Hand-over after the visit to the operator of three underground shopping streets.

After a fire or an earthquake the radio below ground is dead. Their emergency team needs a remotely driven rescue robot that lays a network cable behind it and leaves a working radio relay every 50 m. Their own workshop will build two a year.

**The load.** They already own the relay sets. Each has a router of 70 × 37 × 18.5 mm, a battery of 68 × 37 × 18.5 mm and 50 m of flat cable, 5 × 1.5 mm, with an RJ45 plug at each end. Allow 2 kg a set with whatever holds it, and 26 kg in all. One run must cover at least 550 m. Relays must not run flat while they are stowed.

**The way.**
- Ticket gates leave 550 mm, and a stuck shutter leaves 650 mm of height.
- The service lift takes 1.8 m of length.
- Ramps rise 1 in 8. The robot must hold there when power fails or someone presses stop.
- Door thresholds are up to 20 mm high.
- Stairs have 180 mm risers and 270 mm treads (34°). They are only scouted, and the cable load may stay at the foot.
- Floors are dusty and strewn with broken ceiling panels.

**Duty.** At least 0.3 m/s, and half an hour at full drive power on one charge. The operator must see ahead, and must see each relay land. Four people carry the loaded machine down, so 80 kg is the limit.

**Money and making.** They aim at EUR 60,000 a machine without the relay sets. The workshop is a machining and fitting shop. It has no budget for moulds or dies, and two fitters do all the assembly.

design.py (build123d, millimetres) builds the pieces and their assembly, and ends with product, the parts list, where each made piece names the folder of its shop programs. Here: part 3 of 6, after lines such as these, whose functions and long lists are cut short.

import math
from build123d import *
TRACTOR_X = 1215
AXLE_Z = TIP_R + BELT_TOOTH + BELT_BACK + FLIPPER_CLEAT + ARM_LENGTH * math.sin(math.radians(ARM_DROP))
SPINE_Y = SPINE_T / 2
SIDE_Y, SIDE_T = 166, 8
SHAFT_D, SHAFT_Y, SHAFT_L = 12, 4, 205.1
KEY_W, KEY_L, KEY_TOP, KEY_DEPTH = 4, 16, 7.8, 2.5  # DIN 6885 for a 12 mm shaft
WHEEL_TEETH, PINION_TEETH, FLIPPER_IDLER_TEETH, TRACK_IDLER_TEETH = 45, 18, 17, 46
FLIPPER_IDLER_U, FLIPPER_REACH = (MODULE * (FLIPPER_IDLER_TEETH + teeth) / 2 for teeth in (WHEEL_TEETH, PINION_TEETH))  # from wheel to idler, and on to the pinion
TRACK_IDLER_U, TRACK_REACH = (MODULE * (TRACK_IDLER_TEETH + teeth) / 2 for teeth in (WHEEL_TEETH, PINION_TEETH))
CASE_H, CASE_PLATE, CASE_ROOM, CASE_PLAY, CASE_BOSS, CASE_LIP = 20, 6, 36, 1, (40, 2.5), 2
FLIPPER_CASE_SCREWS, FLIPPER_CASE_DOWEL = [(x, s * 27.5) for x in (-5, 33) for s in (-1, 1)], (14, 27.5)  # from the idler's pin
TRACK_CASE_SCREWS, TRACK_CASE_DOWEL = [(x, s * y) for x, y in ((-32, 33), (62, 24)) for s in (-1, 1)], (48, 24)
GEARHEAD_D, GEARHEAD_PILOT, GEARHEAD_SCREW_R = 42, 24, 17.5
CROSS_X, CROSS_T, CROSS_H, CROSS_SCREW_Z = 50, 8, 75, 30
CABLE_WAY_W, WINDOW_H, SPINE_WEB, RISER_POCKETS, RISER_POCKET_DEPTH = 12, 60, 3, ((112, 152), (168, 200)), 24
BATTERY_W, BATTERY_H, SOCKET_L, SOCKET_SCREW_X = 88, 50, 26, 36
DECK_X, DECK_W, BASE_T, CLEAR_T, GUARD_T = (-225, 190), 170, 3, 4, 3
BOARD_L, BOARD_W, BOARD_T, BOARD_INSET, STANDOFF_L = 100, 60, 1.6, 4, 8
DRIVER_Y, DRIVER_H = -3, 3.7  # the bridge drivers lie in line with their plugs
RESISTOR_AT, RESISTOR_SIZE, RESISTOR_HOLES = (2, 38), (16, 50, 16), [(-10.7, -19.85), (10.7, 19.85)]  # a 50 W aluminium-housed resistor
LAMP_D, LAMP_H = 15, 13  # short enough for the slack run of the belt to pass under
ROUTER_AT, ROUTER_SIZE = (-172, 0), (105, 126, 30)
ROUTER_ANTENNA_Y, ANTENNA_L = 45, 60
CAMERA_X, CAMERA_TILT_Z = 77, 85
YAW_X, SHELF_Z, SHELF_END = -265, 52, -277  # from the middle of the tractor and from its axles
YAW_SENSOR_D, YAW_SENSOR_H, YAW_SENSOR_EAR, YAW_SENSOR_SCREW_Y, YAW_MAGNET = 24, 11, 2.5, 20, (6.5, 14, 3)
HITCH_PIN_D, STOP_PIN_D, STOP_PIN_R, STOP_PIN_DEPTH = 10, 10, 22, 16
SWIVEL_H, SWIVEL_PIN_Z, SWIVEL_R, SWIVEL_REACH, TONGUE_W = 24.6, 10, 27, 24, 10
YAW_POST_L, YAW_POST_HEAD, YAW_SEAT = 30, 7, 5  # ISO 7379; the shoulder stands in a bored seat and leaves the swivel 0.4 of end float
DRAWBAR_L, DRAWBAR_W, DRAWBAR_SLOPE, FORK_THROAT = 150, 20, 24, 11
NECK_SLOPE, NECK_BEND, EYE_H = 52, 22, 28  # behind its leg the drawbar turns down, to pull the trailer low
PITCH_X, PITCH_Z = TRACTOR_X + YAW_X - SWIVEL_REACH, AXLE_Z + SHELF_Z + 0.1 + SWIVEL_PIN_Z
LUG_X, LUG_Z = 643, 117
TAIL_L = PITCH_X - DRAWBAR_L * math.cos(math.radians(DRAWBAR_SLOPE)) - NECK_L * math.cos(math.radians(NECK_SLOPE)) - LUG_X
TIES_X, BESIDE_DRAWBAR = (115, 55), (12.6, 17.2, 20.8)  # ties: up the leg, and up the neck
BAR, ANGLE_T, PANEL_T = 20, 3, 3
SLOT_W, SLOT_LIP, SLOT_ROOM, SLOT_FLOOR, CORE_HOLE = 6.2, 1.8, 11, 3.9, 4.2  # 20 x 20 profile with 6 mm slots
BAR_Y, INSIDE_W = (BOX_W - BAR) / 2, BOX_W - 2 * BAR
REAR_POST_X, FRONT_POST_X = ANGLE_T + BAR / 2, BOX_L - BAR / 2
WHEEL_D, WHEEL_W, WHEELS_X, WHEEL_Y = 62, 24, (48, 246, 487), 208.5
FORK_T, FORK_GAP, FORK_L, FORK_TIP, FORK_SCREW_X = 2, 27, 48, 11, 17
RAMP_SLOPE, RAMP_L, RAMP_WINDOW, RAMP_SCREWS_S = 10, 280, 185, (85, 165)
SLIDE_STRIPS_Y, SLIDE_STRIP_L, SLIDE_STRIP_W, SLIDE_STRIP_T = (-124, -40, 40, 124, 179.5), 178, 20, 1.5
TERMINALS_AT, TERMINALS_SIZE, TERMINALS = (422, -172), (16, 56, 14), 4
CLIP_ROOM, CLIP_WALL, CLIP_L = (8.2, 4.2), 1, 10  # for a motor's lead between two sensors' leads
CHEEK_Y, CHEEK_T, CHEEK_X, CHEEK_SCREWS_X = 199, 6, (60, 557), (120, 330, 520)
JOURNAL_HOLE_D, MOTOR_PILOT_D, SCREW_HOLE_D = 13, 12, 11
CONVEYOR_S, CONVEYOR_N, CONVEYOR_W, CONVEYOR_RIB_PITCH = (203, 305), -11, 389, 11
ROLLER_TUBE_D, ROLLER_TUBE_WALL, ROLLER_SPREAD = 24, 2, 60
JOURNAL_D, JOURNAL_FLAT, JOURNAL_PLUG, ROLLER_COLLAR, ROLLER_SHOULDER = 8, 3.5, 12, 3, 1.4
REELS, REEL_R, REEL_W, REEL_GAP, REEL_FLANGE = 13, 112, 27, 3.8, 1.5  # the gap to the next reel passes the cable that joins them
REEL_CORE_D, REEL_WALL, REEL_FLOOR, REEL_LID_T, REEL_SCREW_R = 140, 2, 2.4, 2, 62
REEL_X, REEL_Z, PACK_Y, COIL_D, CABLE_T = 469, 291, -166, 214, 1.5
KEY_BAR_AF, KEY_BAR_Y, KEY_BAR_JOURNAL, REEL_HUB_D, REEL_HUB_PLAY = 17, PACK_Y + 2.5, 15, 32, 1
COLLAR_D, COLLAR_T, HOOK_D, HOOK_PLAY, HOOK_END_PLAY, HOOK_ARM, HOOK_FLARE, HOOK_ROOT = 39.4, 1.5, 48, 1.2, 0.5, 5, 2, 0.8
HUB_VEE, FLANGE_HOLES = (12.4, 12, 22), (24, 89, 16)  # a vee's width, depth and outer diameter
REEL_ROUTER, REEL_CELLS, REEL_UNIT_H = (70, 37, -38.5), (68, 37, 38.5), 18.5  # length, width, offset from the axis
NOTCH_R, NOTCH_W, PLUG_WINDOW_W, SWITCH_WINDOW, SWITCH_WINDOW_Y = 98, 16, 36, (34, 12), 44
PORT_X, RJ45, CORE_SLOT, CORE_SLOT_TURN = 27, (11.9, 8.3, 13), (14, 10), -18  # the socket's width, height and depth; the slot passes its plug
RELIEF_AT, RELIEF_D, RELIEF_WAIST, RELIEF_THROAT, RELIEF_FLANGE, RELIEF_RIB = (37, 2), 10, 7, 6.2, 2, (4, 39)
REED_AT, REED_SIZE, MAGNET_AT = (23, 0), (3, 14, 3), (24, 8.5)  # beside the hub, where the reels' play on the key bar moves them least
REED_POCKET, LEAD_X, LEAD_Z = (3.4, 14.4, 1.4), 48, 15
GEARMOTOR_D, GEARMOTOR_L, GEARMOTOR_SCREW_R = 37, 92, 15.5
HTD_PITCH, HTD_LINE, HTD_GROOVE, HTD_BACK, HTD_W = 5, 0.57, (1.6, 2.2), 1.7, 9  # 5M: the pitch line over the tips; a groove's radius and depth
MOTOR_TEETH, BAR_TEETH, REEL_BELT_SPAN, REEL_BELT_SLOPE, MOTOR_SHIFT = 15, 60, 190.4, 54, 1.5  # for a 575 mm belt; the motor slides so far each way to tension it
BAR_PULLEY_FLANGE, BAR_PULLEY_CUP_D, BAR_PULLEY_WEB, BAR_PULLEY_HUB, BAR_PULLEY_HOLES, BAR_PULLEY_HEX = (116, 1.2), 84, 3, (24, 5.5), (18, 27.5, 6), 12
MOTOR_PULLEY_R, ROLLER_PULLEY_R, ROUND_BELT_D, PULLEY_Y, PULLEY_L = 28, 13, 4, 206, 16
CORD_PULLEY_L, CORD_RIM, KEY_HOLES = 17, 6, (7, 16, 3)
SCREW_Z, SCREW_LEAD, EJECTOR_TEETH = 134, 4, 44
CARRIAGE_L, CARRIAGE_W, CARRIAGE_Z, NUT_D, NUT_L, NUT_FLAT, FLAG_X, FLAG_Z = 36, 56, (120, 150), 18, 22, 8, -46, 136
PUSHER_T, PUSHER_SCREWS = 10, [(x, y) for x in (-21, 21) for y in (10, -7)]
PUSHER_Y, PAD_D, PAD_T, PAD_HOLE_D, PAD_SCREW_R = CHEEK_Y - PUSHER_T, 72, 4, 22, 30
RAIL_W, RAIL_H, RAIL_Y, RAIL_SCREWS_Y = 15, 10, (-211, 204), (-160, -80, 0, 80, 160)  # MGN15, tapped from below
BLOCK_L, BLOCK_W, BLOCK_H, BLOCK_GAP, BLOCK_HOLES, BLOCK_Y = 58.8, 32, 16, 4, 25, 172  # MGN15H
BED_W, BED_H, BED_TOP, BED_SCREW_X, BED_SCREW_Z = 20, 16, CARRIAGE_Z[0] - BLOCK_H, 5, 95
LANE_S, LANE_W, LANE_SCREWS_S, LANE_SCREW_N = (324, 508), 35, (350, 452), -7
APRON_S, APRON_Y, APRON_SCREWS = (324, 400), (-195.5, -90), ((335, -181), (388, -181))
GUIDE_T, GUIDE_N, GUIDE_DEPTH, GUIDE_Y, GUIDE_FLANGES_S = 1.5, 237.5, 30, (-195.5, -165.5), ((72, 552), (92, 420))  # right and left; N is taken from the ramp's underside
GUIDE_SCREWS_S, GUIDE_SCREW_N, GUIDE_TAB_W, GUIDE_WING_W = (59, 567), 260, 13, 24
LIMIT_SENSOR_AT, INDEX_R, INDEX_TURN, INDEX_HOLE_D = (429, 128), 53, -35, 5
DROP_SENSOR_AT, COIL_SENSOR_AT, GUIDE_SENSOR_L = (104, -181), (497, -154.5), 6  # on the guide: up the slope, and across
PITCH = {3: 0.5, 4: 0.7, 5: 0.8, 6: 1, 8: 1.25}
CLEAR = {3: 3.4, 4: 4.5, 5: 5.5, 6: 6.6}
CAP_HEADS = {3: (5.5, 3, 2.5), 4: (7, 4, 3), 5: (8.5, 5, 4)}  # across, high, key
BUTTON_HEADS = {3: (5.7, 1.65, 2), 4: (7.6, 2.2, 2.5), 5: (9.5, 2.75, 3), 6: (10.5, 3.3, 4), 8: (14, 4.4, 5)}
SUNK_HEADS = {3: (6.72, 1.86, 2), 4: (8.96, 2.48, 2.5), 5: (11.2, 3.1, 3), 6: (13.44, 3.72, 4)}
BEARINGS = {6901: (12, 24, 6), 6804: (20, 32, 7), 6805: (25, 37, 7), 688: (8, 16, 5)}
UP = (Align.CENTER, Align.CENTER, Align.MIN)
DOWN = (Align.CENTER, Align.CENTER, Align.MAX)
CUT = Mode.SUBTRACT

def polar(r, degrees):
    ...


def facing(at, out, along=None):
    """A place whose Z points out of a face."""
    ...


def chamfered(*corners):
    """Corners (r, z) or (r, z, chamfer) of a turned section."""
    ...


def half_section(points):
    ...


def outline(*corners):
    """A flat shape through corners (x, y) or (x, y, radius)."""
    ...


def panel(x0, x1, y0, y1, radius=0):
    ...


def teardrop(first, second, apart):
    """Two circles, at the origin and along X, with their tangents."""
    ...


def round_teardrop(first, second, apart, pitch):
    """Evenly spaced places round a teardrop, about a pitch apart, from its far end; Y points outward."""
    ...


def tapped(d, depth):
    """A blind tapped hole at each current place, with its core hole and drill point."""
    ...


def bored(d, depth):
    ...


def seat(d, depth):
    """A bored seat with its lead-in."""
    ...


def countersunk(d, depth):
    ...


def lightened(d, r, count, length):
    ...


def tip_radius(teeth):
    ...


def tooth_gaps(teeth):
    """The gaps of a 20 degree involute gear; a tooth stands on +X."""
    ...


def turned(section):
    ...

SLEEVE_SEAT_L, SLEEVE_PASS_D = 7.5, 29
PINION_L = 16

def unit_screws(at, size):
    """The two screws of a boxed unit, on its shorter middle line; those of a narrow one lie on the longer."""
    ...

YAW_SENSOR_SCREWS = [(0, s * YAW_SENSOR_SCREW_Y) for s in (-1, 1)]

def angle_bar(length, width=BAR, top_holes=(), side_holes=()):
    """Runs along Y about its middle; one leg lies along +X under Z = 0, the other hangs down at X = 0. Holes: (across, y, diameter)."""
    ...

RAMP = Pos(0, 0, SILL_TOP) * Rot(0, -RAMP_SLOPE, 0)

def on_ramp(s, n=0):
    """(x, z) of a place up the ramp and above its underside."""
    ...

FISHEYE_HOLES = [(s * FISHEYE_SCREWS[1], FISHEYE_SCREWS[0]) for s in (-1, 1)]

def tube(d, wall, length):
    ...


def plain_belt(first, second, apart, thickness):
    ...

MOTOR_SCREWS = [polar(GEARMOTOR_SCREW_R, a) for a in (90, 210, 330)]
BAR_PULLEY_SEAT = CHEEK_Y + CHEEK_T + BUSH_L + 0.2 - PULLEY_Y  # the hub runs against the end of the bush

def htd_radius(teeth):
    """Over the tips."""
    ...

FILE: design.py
def htd_groove(teeth):
    """One 5M groove, on +X."""
    return Pos(htd_radius(teeth) - HTD_GROOVE[1] + HTD_GROOVE[0], 0) * teardrop(HTD_GROOVE[0], HTD_GROOVE[0] + 0.3, 3)


def htd_grooves(teeth, turn=0):
    groove = htd_groove(teeth)
    with BuildSketch() as grooves:
        with PolarLocations(0, teeth, turn):
            add(groove)
    return grooves.sketch


BAR_PULLEY_W, BAR_PULLEY_L, BAR_PULLEY_TURN = BAR_PULLEY_SEAT + BAR_PULLEY_WEB, BAR_PULLEY_SEAT + BAR_PULLEY_HUB[1], RAMP_SLOPE - REEL_BELT_SLOPE
BAR_PULLEY = chamfered((BAR_PULLEY_CUP_D / 2, 0, 0.5), (BAR_PULLEY_FLANGE[0] / 2, 0), (BAR_PULLEY_FLANGE[0] / 2, BAR_PULLEY_FLANGE[1]), (htd_radius(BAR_TEETH), BAR_PULLEY_FLANGE[1]), (htd_radius(BAR_TEETH), BAR_PULLEY_W, 0.4),
                       (BAR_PULLEY_HUB[0] / 2, BAR_PULLEY_W), (BAR_PULLEY_HUB[0] / 2, BAR_PULLEY_L, 0.4), (BAR_PULLEY_HEX / 2 - 0.1, BAR_PULLEY_L), (BAR_PULLEY_HEX / 2 - 0.1, BAR_PULLEY_SEAT), (BAR_PULLEY_CUP_D / 2, BAR_PULLEY_SEAT))


def make_bar_pulley():
    """Dished over the bush, with its flange toward the cheek at Z = 0. The index sensor sees the hole in that flange when the reels' hooks open to the exit lane."""
    with BuildPart() as pulley:
        revolve(half_section(BAR_PULLEY), axis=Axis.Z)
        extrude(Plane.XY.offset(BAR_PULLEY_FLANGE[1]) * htd_grooves(BAR_TEETH, BAR_PULLEY_TURN), BAR_PULLEY_W, mode=CUT)
        with BuildSketch():
            RegularPolygon(BAR_PULLEY_HEX / 2, 6, major_radius=False)
            with Locations(polar(INDEX_R, RAMP_SLOPE - INDEX_TURN)):
                Circle(INDEX_HOLE_D / 2)
        extrude(amount=BAR_PULLEY_L, mode=CUT)
        lightened(*BAR_PULLEY_HOLES, BAR_PULLEY_L)
    return pulley.part


CORD_PULLEY_SCREW = (CORD_RIM + CORD_PULLEY_L) / 2
MOTOR_PULLEY = chamfered((JOURNAL_D / 2 + 0.01, 0, 0.3), (MOTOR_PULLEY_R, 0, 0.4), (MOTOR_PULLEY_R, CORD_RIM, 0.4), (htd_radius(MOTOR_TEETH), CORD_RIM), (htd_radius(MOTOR_TEETH), CORD_PULLEY_L, 0.4), (JOURNAL_D / 2 + 0.01, CORD_PULLEY_L, 0.3))
ROLLER_PULLEY = chamfered((JOURNAL_D / 2 + 0.01, 0, 0.3), (ROLLER_PULLEY_R, 0, 0.4), (ROLLER_PULLEY_R, CORD_PULLEY_L, 0.4), (JOURNAL_D / 2 + 0.01, CORD_PULLEY_L, 0.3))


def cord_pulley(section, r):
    """A groove for the round belt at its outer end."""
    with BuildPart() as pulley:
        revolve(half_section(section), axis=Axis.Z)
        with Locations((0, 0, CORD_RIM / 2)):
            Torus(r, ROUND_BELT_D / 2, mode=CUT)
        with Locations(facing((r, 0, CORD_PULLEY_SCREW), (1, 0, 0))):
            bored(3, r)
    return pulley.part


def make_motor_pulley():
    """Teeth for the key bar's belt, and a disc for the conveyor's cord; a key reaches the motor's screws through the disc."""
    with BuildPart() as pulley:
        add(cord_pulley(MOTOR_PULLEY, MOTOR_PULLEY_R))
        extrude(Plane.XY.offset(CORD_RIM) * htd_grooves(MOTOR_TEETH), CORD_PULLEY_L, mode=CUT)
        lightened(*KEY_HOLES, CORD_RIM)
    return pulley.part


def make_roller_pulley():
    return cord_pulley(ROLLER_PULLEY, ROLLER_PULLEY_R)


def make_reel_belt():
    """Round the motor's pulley at the origin and the key bar's along X."""
    first, second = htd_radius(MOTOR_TEETH), htd_radius(BAR_TEETH)
    with BuildPart() as belt:
        with BuildSketch():
            add(plain_belt(first, second, REEL_BELT_SPAN, HTD_BACK))
            with Locations(*round_teardrop(first + HTD_LINE, second + HTD_LINE, REEL_BELT_SPAN, HTD_PITCH)):
                with Locations((0, HTD_GROOVE[0] - HTD_GROOVE[1] - HTD_LINE)):
                    Circle(HTD_GROOVE[0] - 0.1)
        extrude(amount=HTD_W / 2, both=True)
    return belt.part


def round_belt(first, second, apart):
    """As fitted, a tenth longer than it is bought."""
    path = teardrop(first, second, apart).faces()[0].outer_wire()
    with BuildPart() as belt:
        with BuildSketch(Plane(path @ 0, z_dir=path % 0)):
            Circle(ROUND_BELT_D / 2)
        sweep(path=path)
    return belt.part


def make_conveyor_belt():
    """Its ribs run the way it travels."""
    r, apart = ROLLER_TUBE_D / 2, CONVEYOR_S[1] - CONVEYOR_S[0]
    rib = plain_belt(r, r, apart, 3)
    with BuildPart() as belt:
        extrude(plain_belt(r, r, apart, 1.5), CONVEYOR_W / 2, both=True)
        count = CONVEYOR_W // CONVEYOR_RIB_PITCH + 1
        extrude([Pos(0, 0, (k - (count - 1) / 2) * CONVEYOR_RIB_PITCH) * rib.face() for k in range(count)], 2, both=True)
    return belt.part


# ================================================================ trailer: ejector
EJECTOR_GEAR_W, EJECTOR_GEAR_HUB = 8, 22
EJECTOR_GEAR = chamfered((JOURNAL_D / 2 + 0.01, 0, 0.3), (tip_radius(EJECTOR_TEETH), 0, 0.5), (tip_radius(EJECTOR_TEETH), EJECTOR_GEAR_W, 0.5), (EJECTOR_GEAR_HUB / 2, EJECTOR_GEAR_W),
                         (EJECTOR_GEAR_HUB / 2, PULLEY_L, 0.5), (JOURNAL_D / 2 + 0.01, PULLEY_L, 0.3))
EJECTOR_GEAR_SCREW = (EJECTOR_GEAR_W + PULLEY_L) / 2


def make_ejector_gear():
    with BuildPart() as gear:
        revolve(half_section(EJECTOR_GEAR), axis=Axis.Z)
        extrude(tooth_gaps(EJECTOR_TEETH), EJECTOR_GEAR_W, mode=CUT)
        with Locations(facing((EJECTOR_GEAR_HUB / 2, 0, EJECTOR_GEAR_SCREW), (1, 0, 0))):
            bored(3, EJECTOR_GEAR_HUB / 2)
    return gear.part


def make_rail_bed():
    """Spans the cheeks along Y; the rail lies on Z = 0."""
    with BuildPart() as bed:
        Box(BED_W, 2 * CHEEK_Y, BED_H, align=DOWN)
        with Locations(*[(0, y) for y in RAIL_SCREWS_Y]):
            bored(CLEAR[4], BED_H)
        with Locations(*[facing((s * BED_SCREW_X, side * CHEEK_Y, BED_SCREW_Z - BED_TOP), (0, side, 0)) for s in (-1, 1) for side in (-1, 1)]):
            tapped(4, 12)
    return bed.part


def slide_section(top):
    """Carriage and pusher about the lead screw, with the flag that the limit sensors see."""
    half, low, flag = CARRIAGE_W / 2, CARRIAGE_Z[0] - SCREW_Z, FLAG_Z - SCREW_Z
    return outline((FLAG_X, low, 2), (half, low, 2), (half, top, 2), (-half, top, 2), (-half, flag, 6.5), (FLAG_X, flag, 2))


BLOCK_SCREWS = [(s * BLOCK_HOLES / 2, t * BLOCK_HOLES / 2) for s in (-1, 1) for t in (-1, 1)]
BLOCK_SCREW_SINK = 3.2
PAD_SCREWS = [polar(PAD_SCREW_R, a) for a in (0, 120, 240)]


def make_carriage():
    """The lead screw lies along Z; Z = 0 is the face that takes the nut and the pusher, and Y is up."""
    low, high = (z - SCREW_Z for z in CARRIAGE_Z)
    with BuildPart() as carriage:
        with BuildSketch():
            add(slide_section(high))
            Circle(SCREW_HOLE_D / 2, mode=CUT)
        extrude(amount=CARRIAGE_L)
        with Locations(Plane.XY.reverse()):
            seat(NUT_D, NUT_L)
        with Locations(*[facing((*p, 0), (0, 0, -1)) for p in PUSHER_SCREWS]):
            tapped(5, 17)
        with Locations(facing((0, high, NUT_L / 2), (0, 1, 0))):
            bored(4, high)
        with Locations(*[facing((x, high, PUSHER_Y - BLOCK_Y + z), (0, 1, 0)) for x, z in BLOCK_SCREWS]):
            CounterBoreHole(CLEAR[3] / 2, 3, BLOCK_SCREW_SINK, high - low)
    return carriage.part


def make_pusher():
    """Reaches up from the carriage and round the key bar, so that it pushes the reels at their hubs. Z = 0 is its back, and Y is up."""
    high, half = REEL_Z - SCREW_Z, CARRIAGE_W / 2
    with BuildPart() as pusher:
        with BuildSketch() as plan:
            add(slide_section(high))
            with Locations((0, high)):
                Circle(PAD_D / 2)
            fillet([plan.vertices().sort_by_distance((s * half, high - math.sqrt(PAD_D ** 2 / 4 - half ** 2)))[0] for s in (-1, 1)], 10)
            Circle(SCREW_HOLE_D / 2, mode=CUT)
            with Locations((0, high / 2 + 8)):
                SlotOverall(76, 26, rotation=90, mode=CUT)
            with Locations((0, high)):
                Circle(PAD_HOLE_D / 2, mode=CUT)
                with Locations(*[Rot(0, 0, RAMP_SLOPE) * Pos(*p) for p in PAD_SCREWS]):
                    Circle(1.5, mode=CUT)
        extrude(amount=PUSHER_T)
        with Locations(*[facing((*p, 0), (0, 0, -1)) for p in PUSHER_SCREWS]):
            countersunk(5, PUSHER_T)
    return pusher.part


def hook():
    """Hangs under Z = 0 and takes the collar of the reel before it; its flared mouth, toward -X, lets that reel roll away."""
    def mouth(r):
        with BuildSketch() as way:
            Circle(r)
            add(outline((0, r), (-HOOK_ARM, r + HOOK_FLARE), (-HOOK_ARM, -r - HOOK_FLARE), (0, -r)))
            add(panel(-HOOK_D, -HOOK_ARM, -HOOK_D, HOOK_D))
        return way.sketch

    room = COLLAR_T + HOOK_END_PLAY
    with BuildPart() as claw:
        Cylinder(HOOK_D / 2, room + COLLAR_T, align=DOWN)
        extrude(mouth(COLLAR_D / 2 + HOOK_PLAY), room, dir=(0, 0, -1), mode=CUT)
        fillet([edge for edge in claw.edges().filter_by_position(Axis.Z, -room - 0.1, 0.1 - room) if (edge @ 0.5).X > 0.1 - HOOK_ARM], HOOK_ROOT)
        extrude(mouth(REEL_HUB_D / 2 + HOOK_PLAY), room + COLLAR_T, dir=(0, 0, -1), mode=CUT)
    return claw.part


def make_pusher_pad():
    """A ring round the key bar. It bears on the last reel's collar at Z = 0, and its hook holds the pack back from the bar's end."""
    claw = hook()
    with BuildPart() as pad:
        Cylinder(PAD_D / 2, PAD_T, align=UP)
        Cylinder(PAD_HOLE_D / 2, PAD_T, align=UP, mode=CUT)
        add(claw)
        with Locations(*[facing((*p, 0), (0, 0, -1)) for p in PAD_SCREWS]):
            countersunk(3, PAD_T)
    return pad.part


LANE_TOP = PANEL_T + SLIDE_STRIP_T


def make_exit_lane():
    """An angle in the plane of the slide strips, down which the empty reel rolls on both its rims."""
    middle = sum(LANE_S) / 2
    with BuildPart() as lane:
        add(angle_bar(LANE_S[1] - LANE_S[0], LANE_W, (), [(LANE_SCREW_N - LANE_TOP, middle - s, CLEAR[4]) for s in LANE_SCREWS_S]))
        with Locations(*[(y + CHEEK_Y, middle - s) for s, y in APRON_SCREWS]):
            countersunk(3, ANGLE_T)
    return lane.part


def make_apron():
    """Catches the cable as it hangs from the first reel, and leads it to the conveyor. X runs up the slope."""
    with BuildPart() as apron:
        with BuildSketch():
            add(panel(*APRON_S, *APRON_Y, 3))
            with Locations(*APRON_SCREWS):
                Circle(1.5, mode=CUT)
        extrude(amount=PANEL_T)
    return apron.part


GUIDE_SCREWS = [(REAR_POST_X, on_ramp(GUIDE_SCREWS_S[0], GUIDE_SCREW_N)[1]), on_ramp(GUIDE_SCREWS_S[1], GUIDE_SCREW_N)]
GUIDE_EDGES = (GUIDE_Y[0] + GUIDE_T, GUIDE_Y[1] - GUIDE_T, 2 * GUIDE_T - INSIDE_W / 2)  # where the right flange, the left one and the tabs leave the web


def guide_web():
    (right, left, tabs), (rear, front), half, (s, y) = GUIDE_EDGES, GUIDE_SCREWS_S, GUIDE_TAB_W / 2, COIL_SENSOR_AT
    wing = GUIDE_WING_W / 2
    with BuildSketch() as web:
        add(outline((rear - half, tabs), (rear + half, tabs), (rear + half, right, 2), (front - half, right, 2), (front - half, tabs), (front + half, tabs), (front + half, left, 6),
                    (s + wing, left, 3), (s + wing, y + wing, 6), (s - wing, y + wing, 6), (s - wing, left, 3), (GUIDE_FLANGES_S[1][0] - 4, left), (rear - half, right)))
        with Locations(DROP_SENSOR_AT, COIL_SENSOR_AT):
            Circle(4.15, mode=CUT)
    return web.sketch


def guide_flange(start, end):
    """About the web's underside, from its bend down."""
    return outline((start, -GUIDE_T), (start, -GUIDE_DEPTH, 12), (end, -GUIDE_DEPTH, 12), (end, -GUIDE_T))


def guide_tab(s):
    """About the web's underside, from its bend up."""
    half, eye = GUIDE_TAB_W / 2, GUIDE_SCREW_N - GUIDE_N
    with BuildSketch() as tab:
        add(panel(s - half, s + half, 2 * GUIDE_T, eye))
        with Locations((s, eye)):
            Circle(half)
            Circle(CLEAR[4] / 2, mode=CUT)
    return tab.sketch

def make_reel_guide():
    """A channel over the exit lane, open below: it holds the empty reel upright by its rims all the way to the sill, and inside the rear post.

    X runs up the slope, and Z = 0 is the web's underside. The left flange ends short of the pack, and the tabs lie on rear post and knee."""
    (right, left, tabs), half = GUIDE_EDGES, GUIDE_TAB_W / 2
    folds = [(guide_flange(*span), span, y, side, -1) for span, y, side in zip(GUIDE_FLANGES_S, (right, left), (-1, 1))] + [(guide_tab(s), (s - half, s + half), tabs, -1, 1) for s in GUIDE_SCREWS_S]
    with BuildPart() as guide:
        extrude(guide_web(), GUIDE_T)
        for leg, (start, end), y, side, up in folds:
            with BuildSketch(Plane.YZ.offset(start)):
                with Locations((y, GUIDE_T * (1 + 3 * up) / 2)):
                    Circle(2 * GUIDE_T)
                    Circle(GUIDE_T, mode=CUT)
                    with Locations((side * GUIDE_T, -up * GUIDE_T)):
                        Rectangle(2 * GUIDE_T, 2 * GUIDE_T, mode=Mode.INTERSECT)
            extrude(amount=end - start)
            extrude(Plane.XZ.offset(-y - side * GUIDE_T) * leg, GUIDE_T, dir=(0, side, 0))
    return guide.part


# ================================================================ relay reel
REEL_SCREW_TURNS = (12, 150, 210)
REEL_SCREWS = [polar(REEL_SCREW_R, a) for a in REEL_SCREW_TURNS]
REEL_CORE_L, LID_COUNTERSINK = REEL_W - REEL_GAP, 6.2
LID_Z = REEL_CORE_L - REEL_LID_T
RELIEFS = [facing((s * RELIEF_AT[0], RELIEF_AT[1], LEAD_Z), (1, 0, 0), (0, 1, 0)) for s in (-1, 1)]


def hub_vees():
    """One for each corner of the key bar: they meet in ridges, so that a reel offered at any angle is turned into line."""
    width, depth, outer = HUB_VEE
    with BuildPart() as vees:
        for k in range(6):
            extrude(Plane.YZ.rotated((0, 0, 60 * k)) * outline((-width / 2, REEL_W), (0, REEL_W - depth), (width / 2, REEL_W)), outer)
        Cylinder(outer / 2, REEL_W, align=UP, mode=Mode.INTERSECT)
    return vees.part


def make_reel_drum():
    """Both flanges, core and hub; Z = 0 is the face toward the exit.

    The coil's outer end leaves by the open notch in that flange and slips out of it when the reel before rolls away. Its inner end enters by the slot in the core.
    Ribs cradle the router and its cells, two more take the strain reliefs of both cables in keyholes, a pocket takes the reed switch, and the window shows the cells' switch and charging socket."""
    claw, vees, bore, (hole_d, hole_r, holes) = hook(), hub_vees(), (KEY_BAR_AF + REEL_HUB_PLAY) / 2, FLANGE_HOLES
    neck, collar = REEL_HUB_D / 2, COLLAR_D / 2
    with BuildPart() as drum:
        with BuildSketch() as flange:
            Circle(REEL_R)
            add(outline((-NOTCH_R, -2.5, 2), (-NOTCH_R, 2.5, 2), (-REEL_R, NOTCH_W / 2), (-REEL_R, -NOTCH_W / 2)), mode=CUT)
            fillet([flange.vertices().sort_by_distance((-REEL_R, s * NOTCH_W / 2))[0] for s in (-1, 1)], 4)
        extrude(amount=REEL_FLANGE)
        Cylinder(REEL_CORE_D / 2, REEL_CORE_L, align=UP)
        with Locations((0, 0, REEL_CORE_L)):
            Cylinder(REEL_R, REEL_FLANGE, align=DOWN)
            bored(REEL_CORE_D - 2 * REEL_WALL, REEL_CORE_L - REEL_FLOOR)
            with Locations(*[polar(-hole_r, 360 * k / holes) for k in range(1, holes)]):
                bored(hole_d, REEL_CORE_L)
        with BuildSketch():
            with Locations(*[Location(p, a) for p, a in zip(REEL_SCREWS, REEL_SCREW_TURNS)]):
                Circle(5.5)
                Rectangle(7, 11, align=(Align.MIN, Align.CENTER))
            with GridLocations(2 * RELIEF_AT[0], 0, 2, 1):
                Rectangle(*RELIEF_RIB)
        extrude(amount=LID_Z)
        with BuildSketch(*[Plane(place) for place in RELIEFS]):
            Circle(RELIEF_WAIST / 2)
            add(outline((-RELIEF_THROAT / 2, 0), (RELIEF_THROAT / 2, 0), (RELIEF_THROAT / 2, 4), (RELIEF_WAIST / 2 + 1, 7), (-RELIEF_WAIST / 2 - 1, 7), (-RELIEF_THROAT / 2, 4)))
        extrude(amount=RELIEF_RIB[0], both=True, mode=CUT)
        with BuildSketch():
            for length, width, offset in (REEL_ROUTER, REEL_CELLS):
                with Locations((0, offset)):
                    RectangleRounded(length + 4.6, width + 4.6, 4.3)
                    RectangleRounded(length + 0.6, width + 0.6, 2.3, mode=CUT)
        extrude(amount=10)
        revolve(Plane.XZ * outline((0, 0), (collar - 1, 0), (collar - 1, 6), (neck, 6), (neck, REEL_W - COLLAR_T, HOOK_ROOT), (collar, REEL_W - COLLAR_T), (collar, REEL_W), (0, REEL_W)), axis=Axis.Z)
        add(claw)
        with Locations(Location((*polar(REEL_CORE_D / 2, CORE_SLOT_TURN), LEAD_Z), CORE_SLOT_TURN)):
            Box(4 * REEL_WALL, *CORE_SLOT, mode=CUT)
        with BuildSketch():
            with Locations((0, SWITCH_WINDOW_Y)):
                RectangleRounded(*SWITCH_WINDOW, 3)
        extrude(amount=REEL_FLOOR, mode=CUT)
        with Locations((*REED_AT, REEL_FLOOR)):
            Box(*REED_POCKET, align=DOWN, mode=CUT)
        with Locations(*[(*p, LID_Z) for p in REEL_SCREWS]):
            bored(2.2, 12)
        with BuildSketch():
            RegularPolygon(bore, 6, major_radius=False)
        extrude(amount=REEL_W, mode=CUT)
        add(vees, mode=CUT)
        for z, inward in ((0, 1), (REEL_W, -1)):  # lead-ins
            revolve(half_section([(0, z), (bore + 2.5, z), (bore - 0.5, z + 3 * inward), (0, z + 3 * inward)]), axis=Axis.Z, mode=CUT)
    return drum.part


def make_reel_lid():
    """Lies flush in the core. Its gap lays open the socket and the keyhole for the next reel's cable, and its magnet keeps that reel's router off until this one has left."""
    with BuildPart() as lid:
        with BuildSketch() as plan:
            Circle(REEL_CORE_D / 2 - REEL_WALL - 0.3)
            Circle(COLLAR_D / 2 + 0.3, mode=CUT)
            Rectangle(REEL_CORE_D, PLUG_WINDOW_W, align=(Align.MAX, Align.CENTER), mode=CUT)
            fillet(plan.vertices().filter_by(lambda corner: corner.X < 0 and abs(corner.Y) > 1), 3)
            with Locations(MAGNET_AT):
                Circle(3.05, mode=CUT)
        extrude(amount=REEL_LID_T)
        with Locations(*[(*p, REEL_LID_T) for p in REEL_SCREWS]):
            bored(CLEAR[3], REEL_LID_T)
            Cone(CLEAR[3] / 2, LID_COUNTERSINK / 2, (LID_COUNTERSINK - CLEAR[3]) / 2, align=DOWN, mode=CUT)
    return lid.part


# ================================================================ standard parts
def screw(head, d, length, key, socket_depth):
    """head: the section from the shank round to the axis."""
    with BuildPart() as part:
        revolve(half_section([(0, -length), (0.38 * d, -length), (d / 2, 0.12 * d - length), *head]), axis=Axis.Z)
        with BuildSketch(Plane.XY.offset(head[-1][1])):
            RegularPolygon(key / 2, 6, major_radius=False)
        extrude(amount=-socket_depth, mode=CUT)
    return part.part


def cap_screw(d, length):
    across, high, key = CAP_HEADS[d]
    return screw([(d / 2, 0), (across / 2, 0), (across / 2, 0.9 * high), (0.45 * across, high), (0, high)], d, length, key, 0.55 * high)


def button_screw(d, length):
    across, high, key = BUTTON_HEADS[d]
    return screw([(d / 2, 0), (across / 2, 0), (across / 2, 0.15 * high), (0.45 * across, 0.4 * high), (0.27 * across, high), (0, high)], d, length, key, 0.6 * high)


def sunk_screw(d, length):
    across, high, key = SUNK_HEADS[d]
    return screw([(d / 2, -high), (across / 2, 0), (0, 0)], d, length, key, 0.7 * high)


def set_screw(d, length):
    return screw([(d / 2, 0), (0, 0)], d, length, d / 2, 2)


def lid_screw():
    return turned([(0, -12), (0.1, -12), (1.5, -8.4), (1.5, -1.5), (3, 0), (0, 0)])


def yaw_post():
    """ISO 7379 shoulder screw; its shoulder stands on Z = 0."""
    top = YAW_POST_L
    return screw([(4, 0), (HITCH_PIN_D / 2 - 0.02, 0), (HITCH_PIN_D / 2 - 0.02, top), (8, top), (8, top + YAW_POST_HEAD - 0.7), (7.3, top + YAW_POST_HEAD), (0, top + YAW_POST_HEAD)], 8, 13, 5, 4)


def tripod_screw():
    return screw([(3.175, 0), (5.5, 0), (5.5, 0.6), (2.5, 3.3), (0, 3.3)], 6.35, 9.5, 4, 2)


def nut(d, across, high, collar=0):
    with BuildPart() as part:
        with BuildSketch():
            RegularPolygon(across / 2, 6, major_radius=False)
        extrude(amount=high)
        if collar:
            with Locations((0, 0, high)):
                Cone(0.47 * across, 0.4 * across, collar, align=UP)
        Cylinder(d / 2, high + collar, align=UP, mode=CUT)
    return part.part


def ring(inside, outside, length):
    return tube(outside, (outside - inside) / 2, length)


def dowel(d, length):
    return turned(chamfered((0, 0), (d / 2, 0, 0.1 * d), (d / 2, length, 0.1 * d), (0, length)))


def inner_ring(number):
    d, outside, width = BEARINGS[number]
    return ring(d, d + 0.32 * (outside - d), width)


def outer_ring(number):
    d, outside, width = BEARINGS[number]
    gap, land, r = (d + 0.32 * (outside - d)) / 2 + 0.03, (outside - 0.3 * (outside - d)) / 2, outside / 2
    return turned([(gap, 0.3), (land, 0.3), (land, 0), (r, 0), (r, width), (land, width), (land, width - 0.3), (gap, width - 0.3)])


def circlip(groove, outside, thickness, mouth):
    with BuildPart() as clip:
        with BuildSketch():
            Circle(outside / 2)
            Circle(groove / 2, mode=CUT)
            Rectangle(outside, mouth, align=(Align.MIN, Align.CENTER), mode=CUT)
        extrude(amount=thickness)
    return clip.part


def parallel_key(length):
    """Lies in the slot of a 12 mm shaft along Z, on its +X side."""
    with BuildPart() as key:
        with BuildSketch(Plane.YZ.offset(SHAFT_D / 2 - 2.5)):
            SlotOverall(length, KEY_W, rotation=90)
        extrude(amount=KEY_W)
    return key.part


def standoff():
    with BuildPart() as part:
        with BuildSketch():
            RegularPolygon(2.75, 6, major_radius=False)
        extrude(amount=STANDOFF_L)
        Cylinder(1.5, 6, align=DOWN)
        with Locations((0, 0, STANDOFF_L)):
            bored(3, 6)
    return part.part


def slot_nut():
    """Z = 0 is the face of the bar, and the slot runs along Y."""
    half = [(2.9, -0.6), (2.9, -SLOT_LIP), (5.2, -SLOT_LIP), (5.2, -3.3), (2.9, -5.6)]
    with BuildPart() as part:
        extrude(Plane.XZ * outline(*half, *[(-x, z) for x, z in half[::-1]]), 5, both=True)
        bored(4, 6)
    return part.part


def cable_clip():
    """Its foot grips the lips of a slot. Z = 0 is the face of the bar, and the slot runs along Y"""
    half, high = CLIP_ROOM[0] / 2, CLIP_WALL + CLIP_ROOM[1]
    side = [(half + CLIP_WALL, high + CLIP_WALL), (half + CLIP_WALL, 0), (3, 0), (3, -SLOT_LIP), (5, -SLOT_LIP), (5, -3.3)]
    with BuildPart() as clip:
        with BuildSketch(Plane.XZ):
            add(outline(*side, *[(-x, z) for x, z in side[::-1]]))
            add(panel(-half, half, CLIP_WALL, high, 1), mode=CUT)
        extrude(amount=CLIP_L / 2, both=True)
    return clip.part


def female(d, mouth, end, pitch=None):
    return {"male": False, "d": d, "pitch": pitch or PITCH[d], "from": list(mouth), "to": list(end)}


def male(d, root, tip, pitch=None):
    return {**female(d, root, tip, pitch), "male": True}


# ================================================================ bought units
GEARHEAD_HOLES = [polar(GEARHEAD_SCREW_R, a) for a in (45, 135, 225, 315)]
MOTOR_SHAFT_END, PINION_Z, MOTOR_KEY_Z = -CASE_H - 5.5, 1 - CASE_H, -11.4  # from the gearhead's face


def gearmotor(length, head, motor_d):
    """Planetary head, motor, and the encoder's cap; Z = 0 is the mounting face."""
    r = GEARHEAD_D / 2
    with BuildPart() as unit:
        revolve(half_section(chamfered((7.55, -2), (GEARHEAD_PILOT / 2 - 0.02, -2, 0.3), (GEARHEAD_PILOT / 2 - 0.02, 0), (r, 0, 0.5), (r, head, 0.5), (motor_d / 2, head), (motor_d / 2, length - 18), (18, length - 18),
                                       (18, length, 1), (0, length), (0, 12), (7.55, 12))), axis=Axis.Z)
        with Locations(*[facing((*p, 0), (0, 0, -1)) for p in GEARHEAD_HOLES]):
            bored(4, 9)
    return unit.part


def gearmotor_shaft():
    shoulder = PINION_Z + PINION_L
    with BuildPart() as shaft:
        revolve(half_section(chamfered((0, MOTOR_SHAFT_END), (SHAFT_D / 2, MOTOR_SHAFT_END, 0.5), (SHAFT_D / 2, shoulder), (7.5, shoulder), (7.5, 11.95), (0, 11.95))), axis=Axis.Z)
        add(Pos(0, 0, MOTOR_KEY_Z) * parallel_key(KEY_L), mode=CUT)
    return shaft.part


def small_gearmotor():
    """Z = 0 is the mounting face, and the shaft points along -Z."""
    r = GEARMOTOR_D / 2
    with BuildPart() as unit:
        revolve(half_section(chamfered((4.05, -4), (5.98, -4, 0.3), (5.98, 0), (r, 0, 0.5), (r, 36, 0.5), (r - 1, 36), (r - 1, GEARMOTOR_L, 1), (0, GEARMOTOR_L), (0, 12), (4.05, 12))), axis=Axis.Z)
        with Locations(*[facing((*p, 0), (0, 0, -1)) for p in MOTOR_SCREWS]):
            bored(3, 7)
    return unit.part


def flatted_shaft(section, end):
    with BuildPart() as shaft:
        revolve(half_section(section), axis=Axis.Z)
        with Locations((JOURNAL_FLAT, 0, end)):
            Box(2, JOURNAL_D, PULLEY_L, align=(Align.MIN, Align.CENTER, Align.MIN), mode=CUT)
    return shaft.part


def small_gearmotor_shaft():
    end = CHEEK_Y - PULLEY_Y - PULLEY_L
    return flatted_shaft(chamfered((0, end), (JOURNAL_D / 2, end, 0.5), (JOURNAL_D / 2, 11.95), (0, 11.95)), end)


def lead_screw():
    """10 x 4 trapezoidal, drawn plain, with its ends turned; Z is the trailer's Y."""
    end, r, neck = -PULLEY_Y - PULLEY_L, JOURNAL_D / 2, CHEEK_Y - 0.05
    return flatted_shaft(chamfered((0, end), (r, end, 0.5), (r, -neck), (5, -neck), (5, neck), (r, neck), (r, CHEEK_Y + 5, 0.5), (0, CHEEK_Y + 5)), end)


BATTERY_L = SIDE_Y + SIDE_T - SPINE_Y - SOCKET_L


def battery():
    with BuildPart() as pack:
        with BuildSketch():
            RectangleRounded(BATTERY_W, BATTERY_H, 6)
        extrude(amount=BATTERY_L + 8)
        chamfer(pack.edges().group_by(Axis.Z)[0], 1)
        with BuildSketch(Plane.XY.offset(BATTERY_L + 8)):  # a rib to pull it by, between two finger recesses
            with Locations((-16, -10), (16, -10)):
                RectangleRounded(26, 18, 5)
        extrude(amount=-12, mode=CUT)
    return pack.part


def battery_socket():
    """Its back lies on the spine, and the leads leave it there."""
    with BuildPart() as part:
        with BuildSketch():
            RectangleRounded(CROSS_X * 2 - CROSS_T - 0.4, BATTERY_H + 8, 7)
        extrude(amount=SOCKET_L)
        with BuildSketch(Plane.XY.offset(SOCKET_L)):
            RectangleRounded(BATTERY_W + 0.3, BATTERY_H + 0.3, 6)
        extrude(amount=-8, mode=CUT)
        with Locations(*[(s * SOCKET_SCREW_X, 0, SOCKET_L - 8) for s in (-1, 1)]):
            CounterBoreHole(CLEAR[4] / 2, 4, SOCKET_L - 12)
    return part.part


def boxed_unit(size, corner, edge, vents=0):
    """Stands on Z = 0, with two tapped holes in its underside."""
    with BuildPart() as unit:
        with BuildSketch():
            RectangleRounded(*size[:2], corner)
        extrude(amount=size[2])
        fillet(unit.edges().group_by(Axis.Z)[-1], edge)
        if vents:
            with Locations((0, 0, size[2])):
                with GridLocations(6, 0, vents, 1):
                    Box(2, size[1] / 2, 2, mode=CUT)
        with Locations(*[facing((*p, 0), (0, 0, -1)) for p in unit_screws((0, 0), size)]):
            bored(3, 7)
    return unit.part


def unit_threads(size):
    return [female(3, (*p, 0), (*p, 7)) for p in unit_screws((0, 0), size)]


def router(lift):
    """A white mesh router; its antenna rises from the rear face at that angle."""
    root = (-ROUTER_SIZE[0] / 2 - 5, ROUTER_ANTENNA_Y, ROUTER_SIZE[2] / 2)
    with BuildPart() as unit:
        add(boxed_unit(ROUTER_SIZE, 10, 6, 7))
        with Locations(root):
            Sphere(7)
            with Locations(Rot(0, lift - 90, 0)):
                Cone(5, 3.5, ANTENNA_L, align=UP)
    return unit.part


def threaded_button(neck_d, length, bezel, knob):
    """Z = 0 is the outer face of its guard. bezel and knob: (diameter, height)."""
    r = neck_d / 2
    return turned(chamfered((0, -length), (r - 1, -length), (r - 1, -10), (r, -10), (r, 0), (bezel[0] / 2, 0), (bezel[0] / 2, bezel[1], 0.5), (r - 2, bezel[1]), (r - 2, knob[1] / 2), (knob[0] / 2, knob[1] / 2),
                            (knob[0] / 2, knob[1], min(knob) / 5), (0, knob[1])))


def brake_resistor():
    """Lies on Z = 0 along Y; the deck base is its heat sink"""
    width, length, height = RESISTOR_SIZE
    with BuildPart() as part:
        Box(width, length, height, align=UP)
        with Locations((0, 0, height)):
            with GridLocations(3.6, 0, 4, 1):
                Box(1.6, length, 4, mode=CUT)
        with BuildSketch():
            with Locations(*RESISTOR_HOLES):
                Rectangle(7.6, 10.3)
                Circle(1.6, mode=CUT)
        extrude(amount=2)
    return part.part


def lamp():
    """Hangs under Z = 0 on its M8 stud."""
    with BuildPart() as part:
        Cylinder(LAMP_D / 2, LAMP_H, align=DOWN)
        fillet(part.edges().group_by(Axis.Z)[0], LAMP_D / 2 - 1)
        Cylinder(4, 9, align=UP)
    return part.part


def headlamp():
    """Shines along Z; Z = 0 is the outer face of its guard."""
    return turned(chamfered((0, -18), (5, -18), (5, -10), (6, -10), (6, 0), (9, 0), (9, 10, 1), (7.5, 10), (7.5, 9), (0, 9)))


def sensor(thread):
    """M8 x 1; its hexagon seats on Z = 0."""
    with BuildPart() as part:
        Cylinder(4, thread, align=DOWN)
        with BuildSketch():
            RegularPolygon(5, 6, major_radius=False)
        extrude(amount=4)
        Cylinder(3.5, 10, align=UP)
    return part.part


def yaw_sensor():
    """Its ears stand on Z = 0, and the magnet turns in its hollow underside"""
    with BuildPart() as part:
        Cylinder(YAW_SENSOR_D / 2, YAW_SENSOR_H, align=UP)
        chamfer(part.edges().group_by(Axis.Z)[-1], 1)
        with BuildSketch():
            SlotCenterToCenter(2 * YAW_SENSOR_SCREW_Y, 9, rotation=90)
            with Locations(*YAW_SENSOR_SCREWS):
                Circle(CLEAR[3] / 2, mode=CUT)
        extrude(amount=YAW_SENSOR_EAR)
        Cylinder(YAW_MAGNET[1] / 2 + 2, YAW_MAGNET[2] + 1, align=UP, mode=CUT)
    return part.part


CAMERA_BASE_H, TURNTABLE_D, CAMERA_HEAD_W = 26, 84, 61
CAMERA_PLUG, CAMERA_PLUG_L = facing((-74, -30, 15), (-1, 0, 0)), 28


def camera_base():
    with BuildPart() as base:
        with BuildSketch() as plan:
            Circle(50)
            add(outline((-74, -50, 6), (0, -50), (0, 50), (-74, 50, 6)))
        extrude(amount=CAMERA_BASE_H)
        fillet(base.edges().group_by(Axis.Z)[-1], 4)
        with BuildSketch(Plane.XY.offset(6)):  # the seam over the bottom cover
            add(plan.sketch)
            offset(amount=-0.6, mode=CUT)
        extrude(amount=0.8, mode=CUT)
        with Locations((0, 0, CAMERA_BASE_H)):
            bored(30.1, 10)
        with Locations(Plane.XY.reverse()):
            bored(6.35, 7)
        with Locations((-14, 0, 0)):
            Cylinder(2.4, 3, align=DOWN)
        with Locations(facing((-74, 30, 13), (-1, 0, 0), (0, 1, 0))):
            Box(15, 13, 8, align=DOWN, mode=CUT)  # RJ45 socket
        with Locations(CAMERA_PLUG):
            bored(6, 8)
    return base.part


def camera_plug():
    """Its barrel stands in the socket, below Z = 0."""
    return turned(chamfered((0, -7.5), (3, -7.5, 0.5), (3, 0), (4, 0), (4, 4), (5, 4, 0.8), (5, 13), (2.5, CAMERA_PLUG_L), (0, CAMERA_PLUG_L)))


def camera_yoke():
    top = CAMERA_BASE_H + 0.05
    with BuildPart() as yoke:
        with Locations((0, 0, top)):
            Cylinder(15, 9, align=DOWN)
            Cone(TURNTABLE_D / 2 + 2, TURNTABLE_D / 2, 8, align=UP)
        for y in (-CAMERA_HEAD_W / 2 - 0.05, TURNTABLE_D / 2):
            with BuildSketch(Plane.XZ.offset(-y)):
                with Locations((0, top + 14)):
                    add(teardrop(17, 14, CAMERA_TILT_Z - top - 10), rotation=90)
                Rectangle(60, 2 * top + 4, mode=CUT)
            extrude(amount=(TURNTABLE_D - CAMERA_HEAD_W) / 2 - 0.05)
        with Locations(facing((0, 0, CAMERA_TILT_Z), (0, 1, 0))):
            Cylinder(6.05, CAMERA_HEAD_W + 12, mode=CUT)
        with Locations(*[facing((0, s * TURNTABLE_D / 2, CAMERA_TILT_Z), (0, s, 0)) for s in (-1, 1)]):  # the pivots' caps
            bored(20, 1)
            Cylinder(9, 1, align=DOWN)
    return yoke.part


def camera_head():
    """The tilt axis is Y, and the lens looks along X."""
    with BuildPart() as head:
        with BuildSketch(Plane.XZ):
            add(outline((-34, -22, 9), (30, -25, 20), (62, -24, 16), (62, 24, 16), (30, 25, 20), (-34, 22, 9)))
        extrude(amount=CAMERA_HEAD_W / 2, both=True)
        fillet(head.edges().filter_by(Axis.Y, reverse=True), 7)
        with Locations(facing((0, 0, 0), (0, 1, 0))):
            Cylinder(6, CAMERA_HEAD_W + 11)
        with Locations(facing((62, 0, 0), (1, 0, 0))):
            Cone(10, 15, 4, align=DOWN, mode=CUT)
        with Locations(*[(-34, s * CAMERA_HEAD_W / 2, 8) for s in (-1, 1)]):  # the recesses at its rear corners
            Box(16, 16, 14, mode=CUT)
        with BuildSketch(Plane.YZ.offset(30)):  # the seam between case and lens cover
            Rectangle(CAMERA_HEAD_W + 4, 60)
            RectangleRounded(CAMERA_HEAD_W - 1.2, 48.6, 7, mode=CUT)
        extrude(amount=1, mode=CUT)
    return head.part


def fisheye_camera():
    """Its back lies on Z = 0."""
    with BuildPart() as camera:
        revolve(half_section(chamfered((0, 0), (43, 0, 3), (43, 10), (42.4, 10), (42.4, 11), (43, 11), (43, 22, 4), (20, 22), (20, 31, 0.5), (15, 31), (15, 50), (21, 54), (21, 64), (28, 67), (28, 88, 2), (22, 88), (14, 92), (0, 94))), axis=Axis.Z)
        with Locations((0, 0, 22)):
            with PolarLocations(32, 4, 45):  # the case's screws, sunk in its face
                bored(7, 2)
                Cylinder(2.75, 2, align=DOWN)
        with Locations((0, 0, 78)):
            with PolarLocations(28, 24):  # flutes of the focusing ring
                Box(1.6, 2.4, 14, mode=CUT)
        with Locations((30, -32, 11)):  # the terminal block
            Box(14, 14, 12, rotation=(0, 0, 45))
        with Locations(*[facing((*p, 0), (0, 0, -1)) for p in FISHEYE_HOLES]):
            bored(3, 7)
    return camera.part


def skate_wheel():
    r, w = WHEEL_D / 2, WHEEL_W / 2
    with BuildPart() as wheel:
        with BuildSketch(Plane.XZ):
            add(outline((6.05, -w), (16, -w), (16, 2 - w), (18, 2 - w), (18, -w), (r, -w, 9.5), (r, w, 9.5), (18, w), (18, w - 2), (16, w - 2), (16, w), (6.05, w)))
        revolve(axis=Axis.Z)
    return wheel.part


def wheel_spacer():
    w, end = WHEEL_W / 2 + 0.05, FORK_GAP / 2
    return turned([(4.03, -end), (7, -end), (7, -w), (6, -w), (6, w), (7, w), (7, end), (4.03, end)])


def edge_guard(length):
    """A rubber channel that lines a cable way of the deck base"""
    with BuildPart() as guard:
        extrude(panel(0, length, -CABLE_WAY_W / 2 - 1, CABLE_WAY_W / 2 + 1, 5), BASE_T)
        extrude(Plane.XY.offset(BASE_T) * panel(-2, length + 2, -CABLE_WAY_W / 2 - 3, CABLE_WAY_W / 2 + 3, 7), 1)
        extrude(panel(0.8, length - 0.8, -CABLE_WAY_W / 2 - 0.2, CABLE_WAY_W / 2 + 0.2, 4.2), BASE_T + 1, mode=CUT)
    return guard.part


def guide_rail():
    """Lies on Z = 0, along the trailer's Y."""
    with BuildPart() as rail:
        extrude(panel(-RAIL_W / 2, RAIL_W / 2, *RAIL_Y), RAIL_H)
        with Locations(*[(s * RAIL_W / 2, sum(RAIL_Y) / 2, RAIL_H - 3) for s in (-1, 1)]):
            Box(2, RAIL_Y[1] - RAIL_Y[0], 2.4, mode=CUT)
        with Locations(*[(0, y, RAIL_H) for y in RAIL_SCREWS_Y]):
            bored(4, RAIL_H)
    return rail.part


def guide_block():
    with BuildPart() as block:
        with Locations((0, BLOCK_Y, BLOCK_H)):
            Box(BLOCK_W, BLOCK_L, BLOCK_H - BLOCK_GAP, align=DOWN)
            with Locations(*BLOCK_SCREWS):
                bored(3, 4)
        with Locations((0, BLOCK_Y, 0)):
            Box(RAIL_W + 0.06, BLOCK_L, RAIL_H + 0.03, align=UP, mode=CUT)
        with Locations(*[(s * RAIL_W / 2, BLOCK_Y, RAIL_H - 3) for s in (-1, 1)]):
            Box(1.94, BLOCK_L, 2.34)
    return block.part


def lead_nut():
    """Its set screw bears on the flat."""
    with BuildPart() as part:
        with BuildSketch(Plane.XY.offset(PUSHER_Y - NUT_L)):
            Circle(NUT_D / 2 - 0.01)
            Circle(5.03, mode=CUT)
            add(panel(-NUT_D, NUT_D, -NUT_D, -NUT_FLAT), mode=CUT)
        extrude(amount=NUT_L)
    return part.part


def cable_tie():
    """Round the drawbar and the three leads beside it"""
    half, far = DRAWBAR_W / 2, BESIDE_DRAWBAR[-1] + 1.6
    inside = outline((-half, -half), (half, -half), (far, -2), (far, 2), (half, half), (-half, half))
    with BuildPart() as tie:
        with BuildSketch(Plane.YZ):
            offset(inside, 1)
            add(inside, mode=CUT)
        extrude(amount=1.8, both=True)
    return tie.part


def heat_sink():
    """Straddles a bridge driver, and is bonded to its slug and to the board at Z = 0"""
    with BuildPart() as sink:
        with BuildSketch(Plane.XZ):
            add(panel(-10, 10, 0, 13))
            add(panel(-8.4, 8.4, 0, DRIVER_H), mode=CUT)
            with Locations((0, 13)):
                with GridLocations(3.8, 0, 5, 1):
                    Rectangle(2.8, 15, mode=CUT)
        extrude(amount=8, both=True)
        with GridLocations(0, 14, 1, 2):
            Box(24, 5, DRIVER_H, align=UP, mode=CUT)
    return sink.part


def reel_module(size):
    with BuildPart() as module:
        with BuildSketch():
            with Locations((0, size[2])):
                RectangleRounded(*size[:2], 3)
        extrude(amount=REEL_UNIT_H)
    return module.part


def relay_router():
    """Two RJ45 sockets face the hub, with a plug's length free before each."""
    _, width, offset = REEL_ROUTER
    with BuildPart() as unit:
        add(reel_module(REEL_ROUTER))
        with Locations(*[facing((s * PORT_X, offset + width / 2, LEAD_Z - REEL_FLOOR), (0, 1, 0), (1, 0, 0)) for s in (-1, 1)]):
            Box(*RJ45, align=DOWN, mode=CUT)
    return unit.part


def strain_relief():
    """A rubber bobbin that is moulded onto the flat cable behind each plug; its waist lies about Z = 0."""
    waist, end = RELIEF_RIB[0] / 2 + 0.1, RELIEF_RIB[0] / 2 + 0.1 + RELIEF_FLANGE
    with BuildPart() as bobbin:
        revolve(half_section(chamfered((0, -end), (RELIEF_D / 2, -end, 0.5), (RELIEF_D / 2, -waist), (RELIEF_WAIST / 2, -waist), (RELIEF_WAIST / 2, waist), (RELIEF_D / 2, waist), (RELIEF_D / 2, end, 0.5), (0, end))), axis=Axis.Z)
        with BuildSketch():
            SlotOverall(5, CABLE_T + 0.05, rotation=90)
        extrude(amount=end, both=True, mode=CUT)
    return bobbin.part


def relay_battery():
    """Its slide switch and its charging socket face the window in the drum."""
    with BuildPart() as pack:
        add(reel_module(REEL_CELLS))
        with Locations(facing((8, SWITCH_WINDOW_Y, 0), (0, 0, -1))):
            bored(6, 9)
        with Locations((-7, SWITCH_WINDOW_Y, 0)):
            Box(10, 5, 1.5, align=UP, mode=CUT)
        with Locations((-9.5, SWITCH_WINDOW_Y, -1.5)):
            Box(4, 4, 3, align=UP)
    return pack.part


def reed_switch():
    with BuildPart() as switch:
        Box(*REED_SIZE, align=UP)
    return switch.part


def magnet():
    return turned(chamfered((0, 0), (3, 0, 0.15), (3, 2, 0.15), (0, 2)))


def terminal_strip():
    """Stands on Z = 0 with two tapped feet; its leads enter along X."""
    depth, length, height = TERMINALS_SIZE
    with BuildPart() as strip:
        add(boxed_unit(TERMINALS_SIZE, 2, 1))
        with Locations((0, 0, height)):
            with GridLocations(depth / 2, length / (TERMINALS + 1), 2, TERMINALS):
                bored(5.5, 3)
                with Locations((0, 0, -3)):
                    Cylinder(2.3, 2, align=UP)
    return strip.part


# ================================================================ where every copy sits, what it moves with, and when it goes in
PLACES, BODIES, JOINS, JOINTS, COUPLES, STOPS, DRIVES, WHEELS = {}, {}, [], [], [], [], [], []
FLIP = Rot(180, 0, 0)
TRACTOR, DECK = Pos(TRACTOR_X, 0, AXLE_Z), Pos(TRACTOR_X, 0, 0)
DRAWBAR = Pos(PITCH_X, 0, PITCH_Z) * Rot(0, DRAWBAR_SLOPE, 0)
TIES = (DRAWBAR * Pos(-TIES_X[0], 0), Pos(LUG_X + TAIL_L, 0, LUG_Z) * Rot(0, -NECK_SLOPE, 0) * Pos(TIES_X[1], 0))
LUG = facing((LUG_X, 0, LUG_Z), (1, 0, 0), (0, 0, 1))
GUIDE = RAMP * Pos(0, 0, GUIDE_N)
YAW_SENSOR = TRACTOR * Pos(YAW_X, 0, SHELF_Z + 0.1 + SWIVEL_H + STANDOFF_L)
UPRIGHT = Rot(90, 0, 0)  # stands a plate up: its Y becomes Z, and its Z points to the right
SIDES, ENDS = {1: "left", -1: "right"}, {1: "front", -1: "rear"}


def towards(place, way=(0, 0, 1)):
    return [round(v, 5) for v in (place * Pos(*way)).position - place.position]


def point(place, at=(0, 0, 0)):
    return [round(v, 3) for v in (place * Pos(*at)).position]


def put(piece, place, body):
    """Enters one more copy of a piece, and gives its name."""
    PLACES.setdefault(piece, []).append(place)
    BODIES.setdefault(body, []).append(f"{piece}-{len(PLACES[piece])}")
    return BODIES[body][-1]


def hinge(name, on, moves, place, axis=(0, 1, 0), **words):
    JOINTS.append({"name": name, "type": "hinge", "on": on, "moves": moves, "at": point(place), "axis": list(axis), **words})


class Group:
    """Steps of assembly. Unless a way is given, a copy comes from the +Z of its own place."""

    def __init__(self, name, body):
        self.name, self.body, self.steps = name, body, []

    def step(self, copies, way, travel, **words):
        self.steps.append({"put": copies, **(words or ({"from": list(way), "travel": travel} if self.steps else {}))})

    def fit(self, piece, *places, way=None, travel=40, body=None, join=None, **words):
        copies = [put(piece, place, body or self.body) for place in places]
        self.step(copies, way or towards(places[0]), travel, **words)
        JOINS.extend([copy, *join] for copy in copies if join)
        return copies[0]

    def unit(self, pieces, place, moving, way=None, travel=40, turn=0, body=None):
        """The fixed and the moving part of a bought unit."""
        copies = [put(pieces[0], place, body or self.body), put(pieces[1], place * Rot(0, 0, turn), moving)]
        self.step(copies, way or towards(place), travel)
        return copies

    def bearing(self, number, place, housing, inner_body, way=None, body=None):
        """Pressed into its housing; gives the inner ring."""
        outer, inner = self.unit((f"Bearing {number} outer ring", f"Bearing {number} inner ring"), place, inner_body, way, body=body)
        JOINS.append([outer, housing, "press"])
        return inner

    def take(self, group, way=None, travel=60, **words):
        first = not self.steps
        self.steps += [{"group": group.name, "steps": group.steps}]
        self.steps += [{"put": ["@" + group.name], **(words or ({} if first else {"from": list(way), "travel": travel}))}]


def meshing(turn, teeth, next_teeth):
    """How far the next gear along +X is turned, to mesh with one that is turned so far."""
    return 180 + 180 / next_teeth - turn * teeth / next_teeth


def spur_drive(group, name, kind, case, wheel, wheel_turn, wall):
    """Idler, pinion and gearmotor of one axis. case: the idler's pin on the wall, X away from the wheel, Z off the wall."""
    idler_teeth, reach, screws, dowel_at = {"Track": (TRACK_IDLER_TEETH, TRACK_REACH, TRACK_CASE_SCREWS, TRACK_CASE_DOWEL),
                                            "Flipper": (FLIPPER_IDLER_TEETH, FLIPPER_REACH, FLIPPER_CASE_SCREWS, FLIPPER_CASE_DOWEL)}[kind]
    idler_turn, out, rotor = meshing(wheel_turn, WHEEL_TEETH, idler_teeth), towards(case), f"{name} motor"
    group.bearing(6901, case * Pos(reach, 0, -6), wall, rotor)
    group.fit("Idler pin", case * Pos(0, 0, -8), join=(wall, "press"))
    group.fit("Dowel 5x16", case * Pos(*dowel_at, -8), join=(wall, "press"))
    idler = Group(f"{name} idler", f"{name} idler")
    gear = idler.fit(f"{kind} idler", case * Pos(0, 0, 1) * Rot(0, 0, idler_turn))
    idler.fit("Needle bearing", case * Pos(0, 0, 1), join=(gear, "press"))
    group.take(idler, out)
    face, turn = case * Pos(reach, 0, CASE_H), meshing(idler_turn, idler_teeth, PINION_TEETH)
    shaft = face * Rot(0, 0, turn)
    drive = Group(f"{name} drive", "hull")
    housing = drive.fit(f"{kind} gear case", case)
    if kind == "Flipper":
        drive.bearing(6804, case * Pos(-FLIPPER_IDLER_U, 0, CASE_H - CASE_PLATE + SLEEVE_SEAT_L) * FLIP, housing, name)
    motor = drive.unit((f"{kind} motor", f"{kind} motor shaft"), face, rotor, turn=turn)
    drive.fit("Countersunk screw M4x12", *[face * Pos(*p, -CASE_PLATE) * FLIP for p in GEARHEAD_HOLES])
    drive.fit("Shaft key", shaft * Pos(0, 0, MOTOR_KEY_Z), body=rotor, path=[towards(shaft, (2.6, 0, 0)), towards(shaft, (0, 0, -30))])
    pinion = drive.fit("Pinion", shaft * Pos(0, 0, PINION_Z), way=towards(shaft * FLIP), body=rotor)
    group.take(drive, out)
    group.fit("Cap screw M4x25", *[case * Pos(*p, CASE_H - 3) for p in screws])
    hinge(idler.name, "hull", idler.body, case)
    hinge(rotor, "hull", rotor, face)
    COUPLES.append({"follows": idler.name, "drive": name, "ratio": -WHEEL_TEETH / idler_teeth, "between": [gear, wheel]})
    COUPLES.append({"follows": rotor, "drive": idler.name, "ratio": -idler_teeth / PINION_TEETH, "between": [pinion, gear]})
    return motor
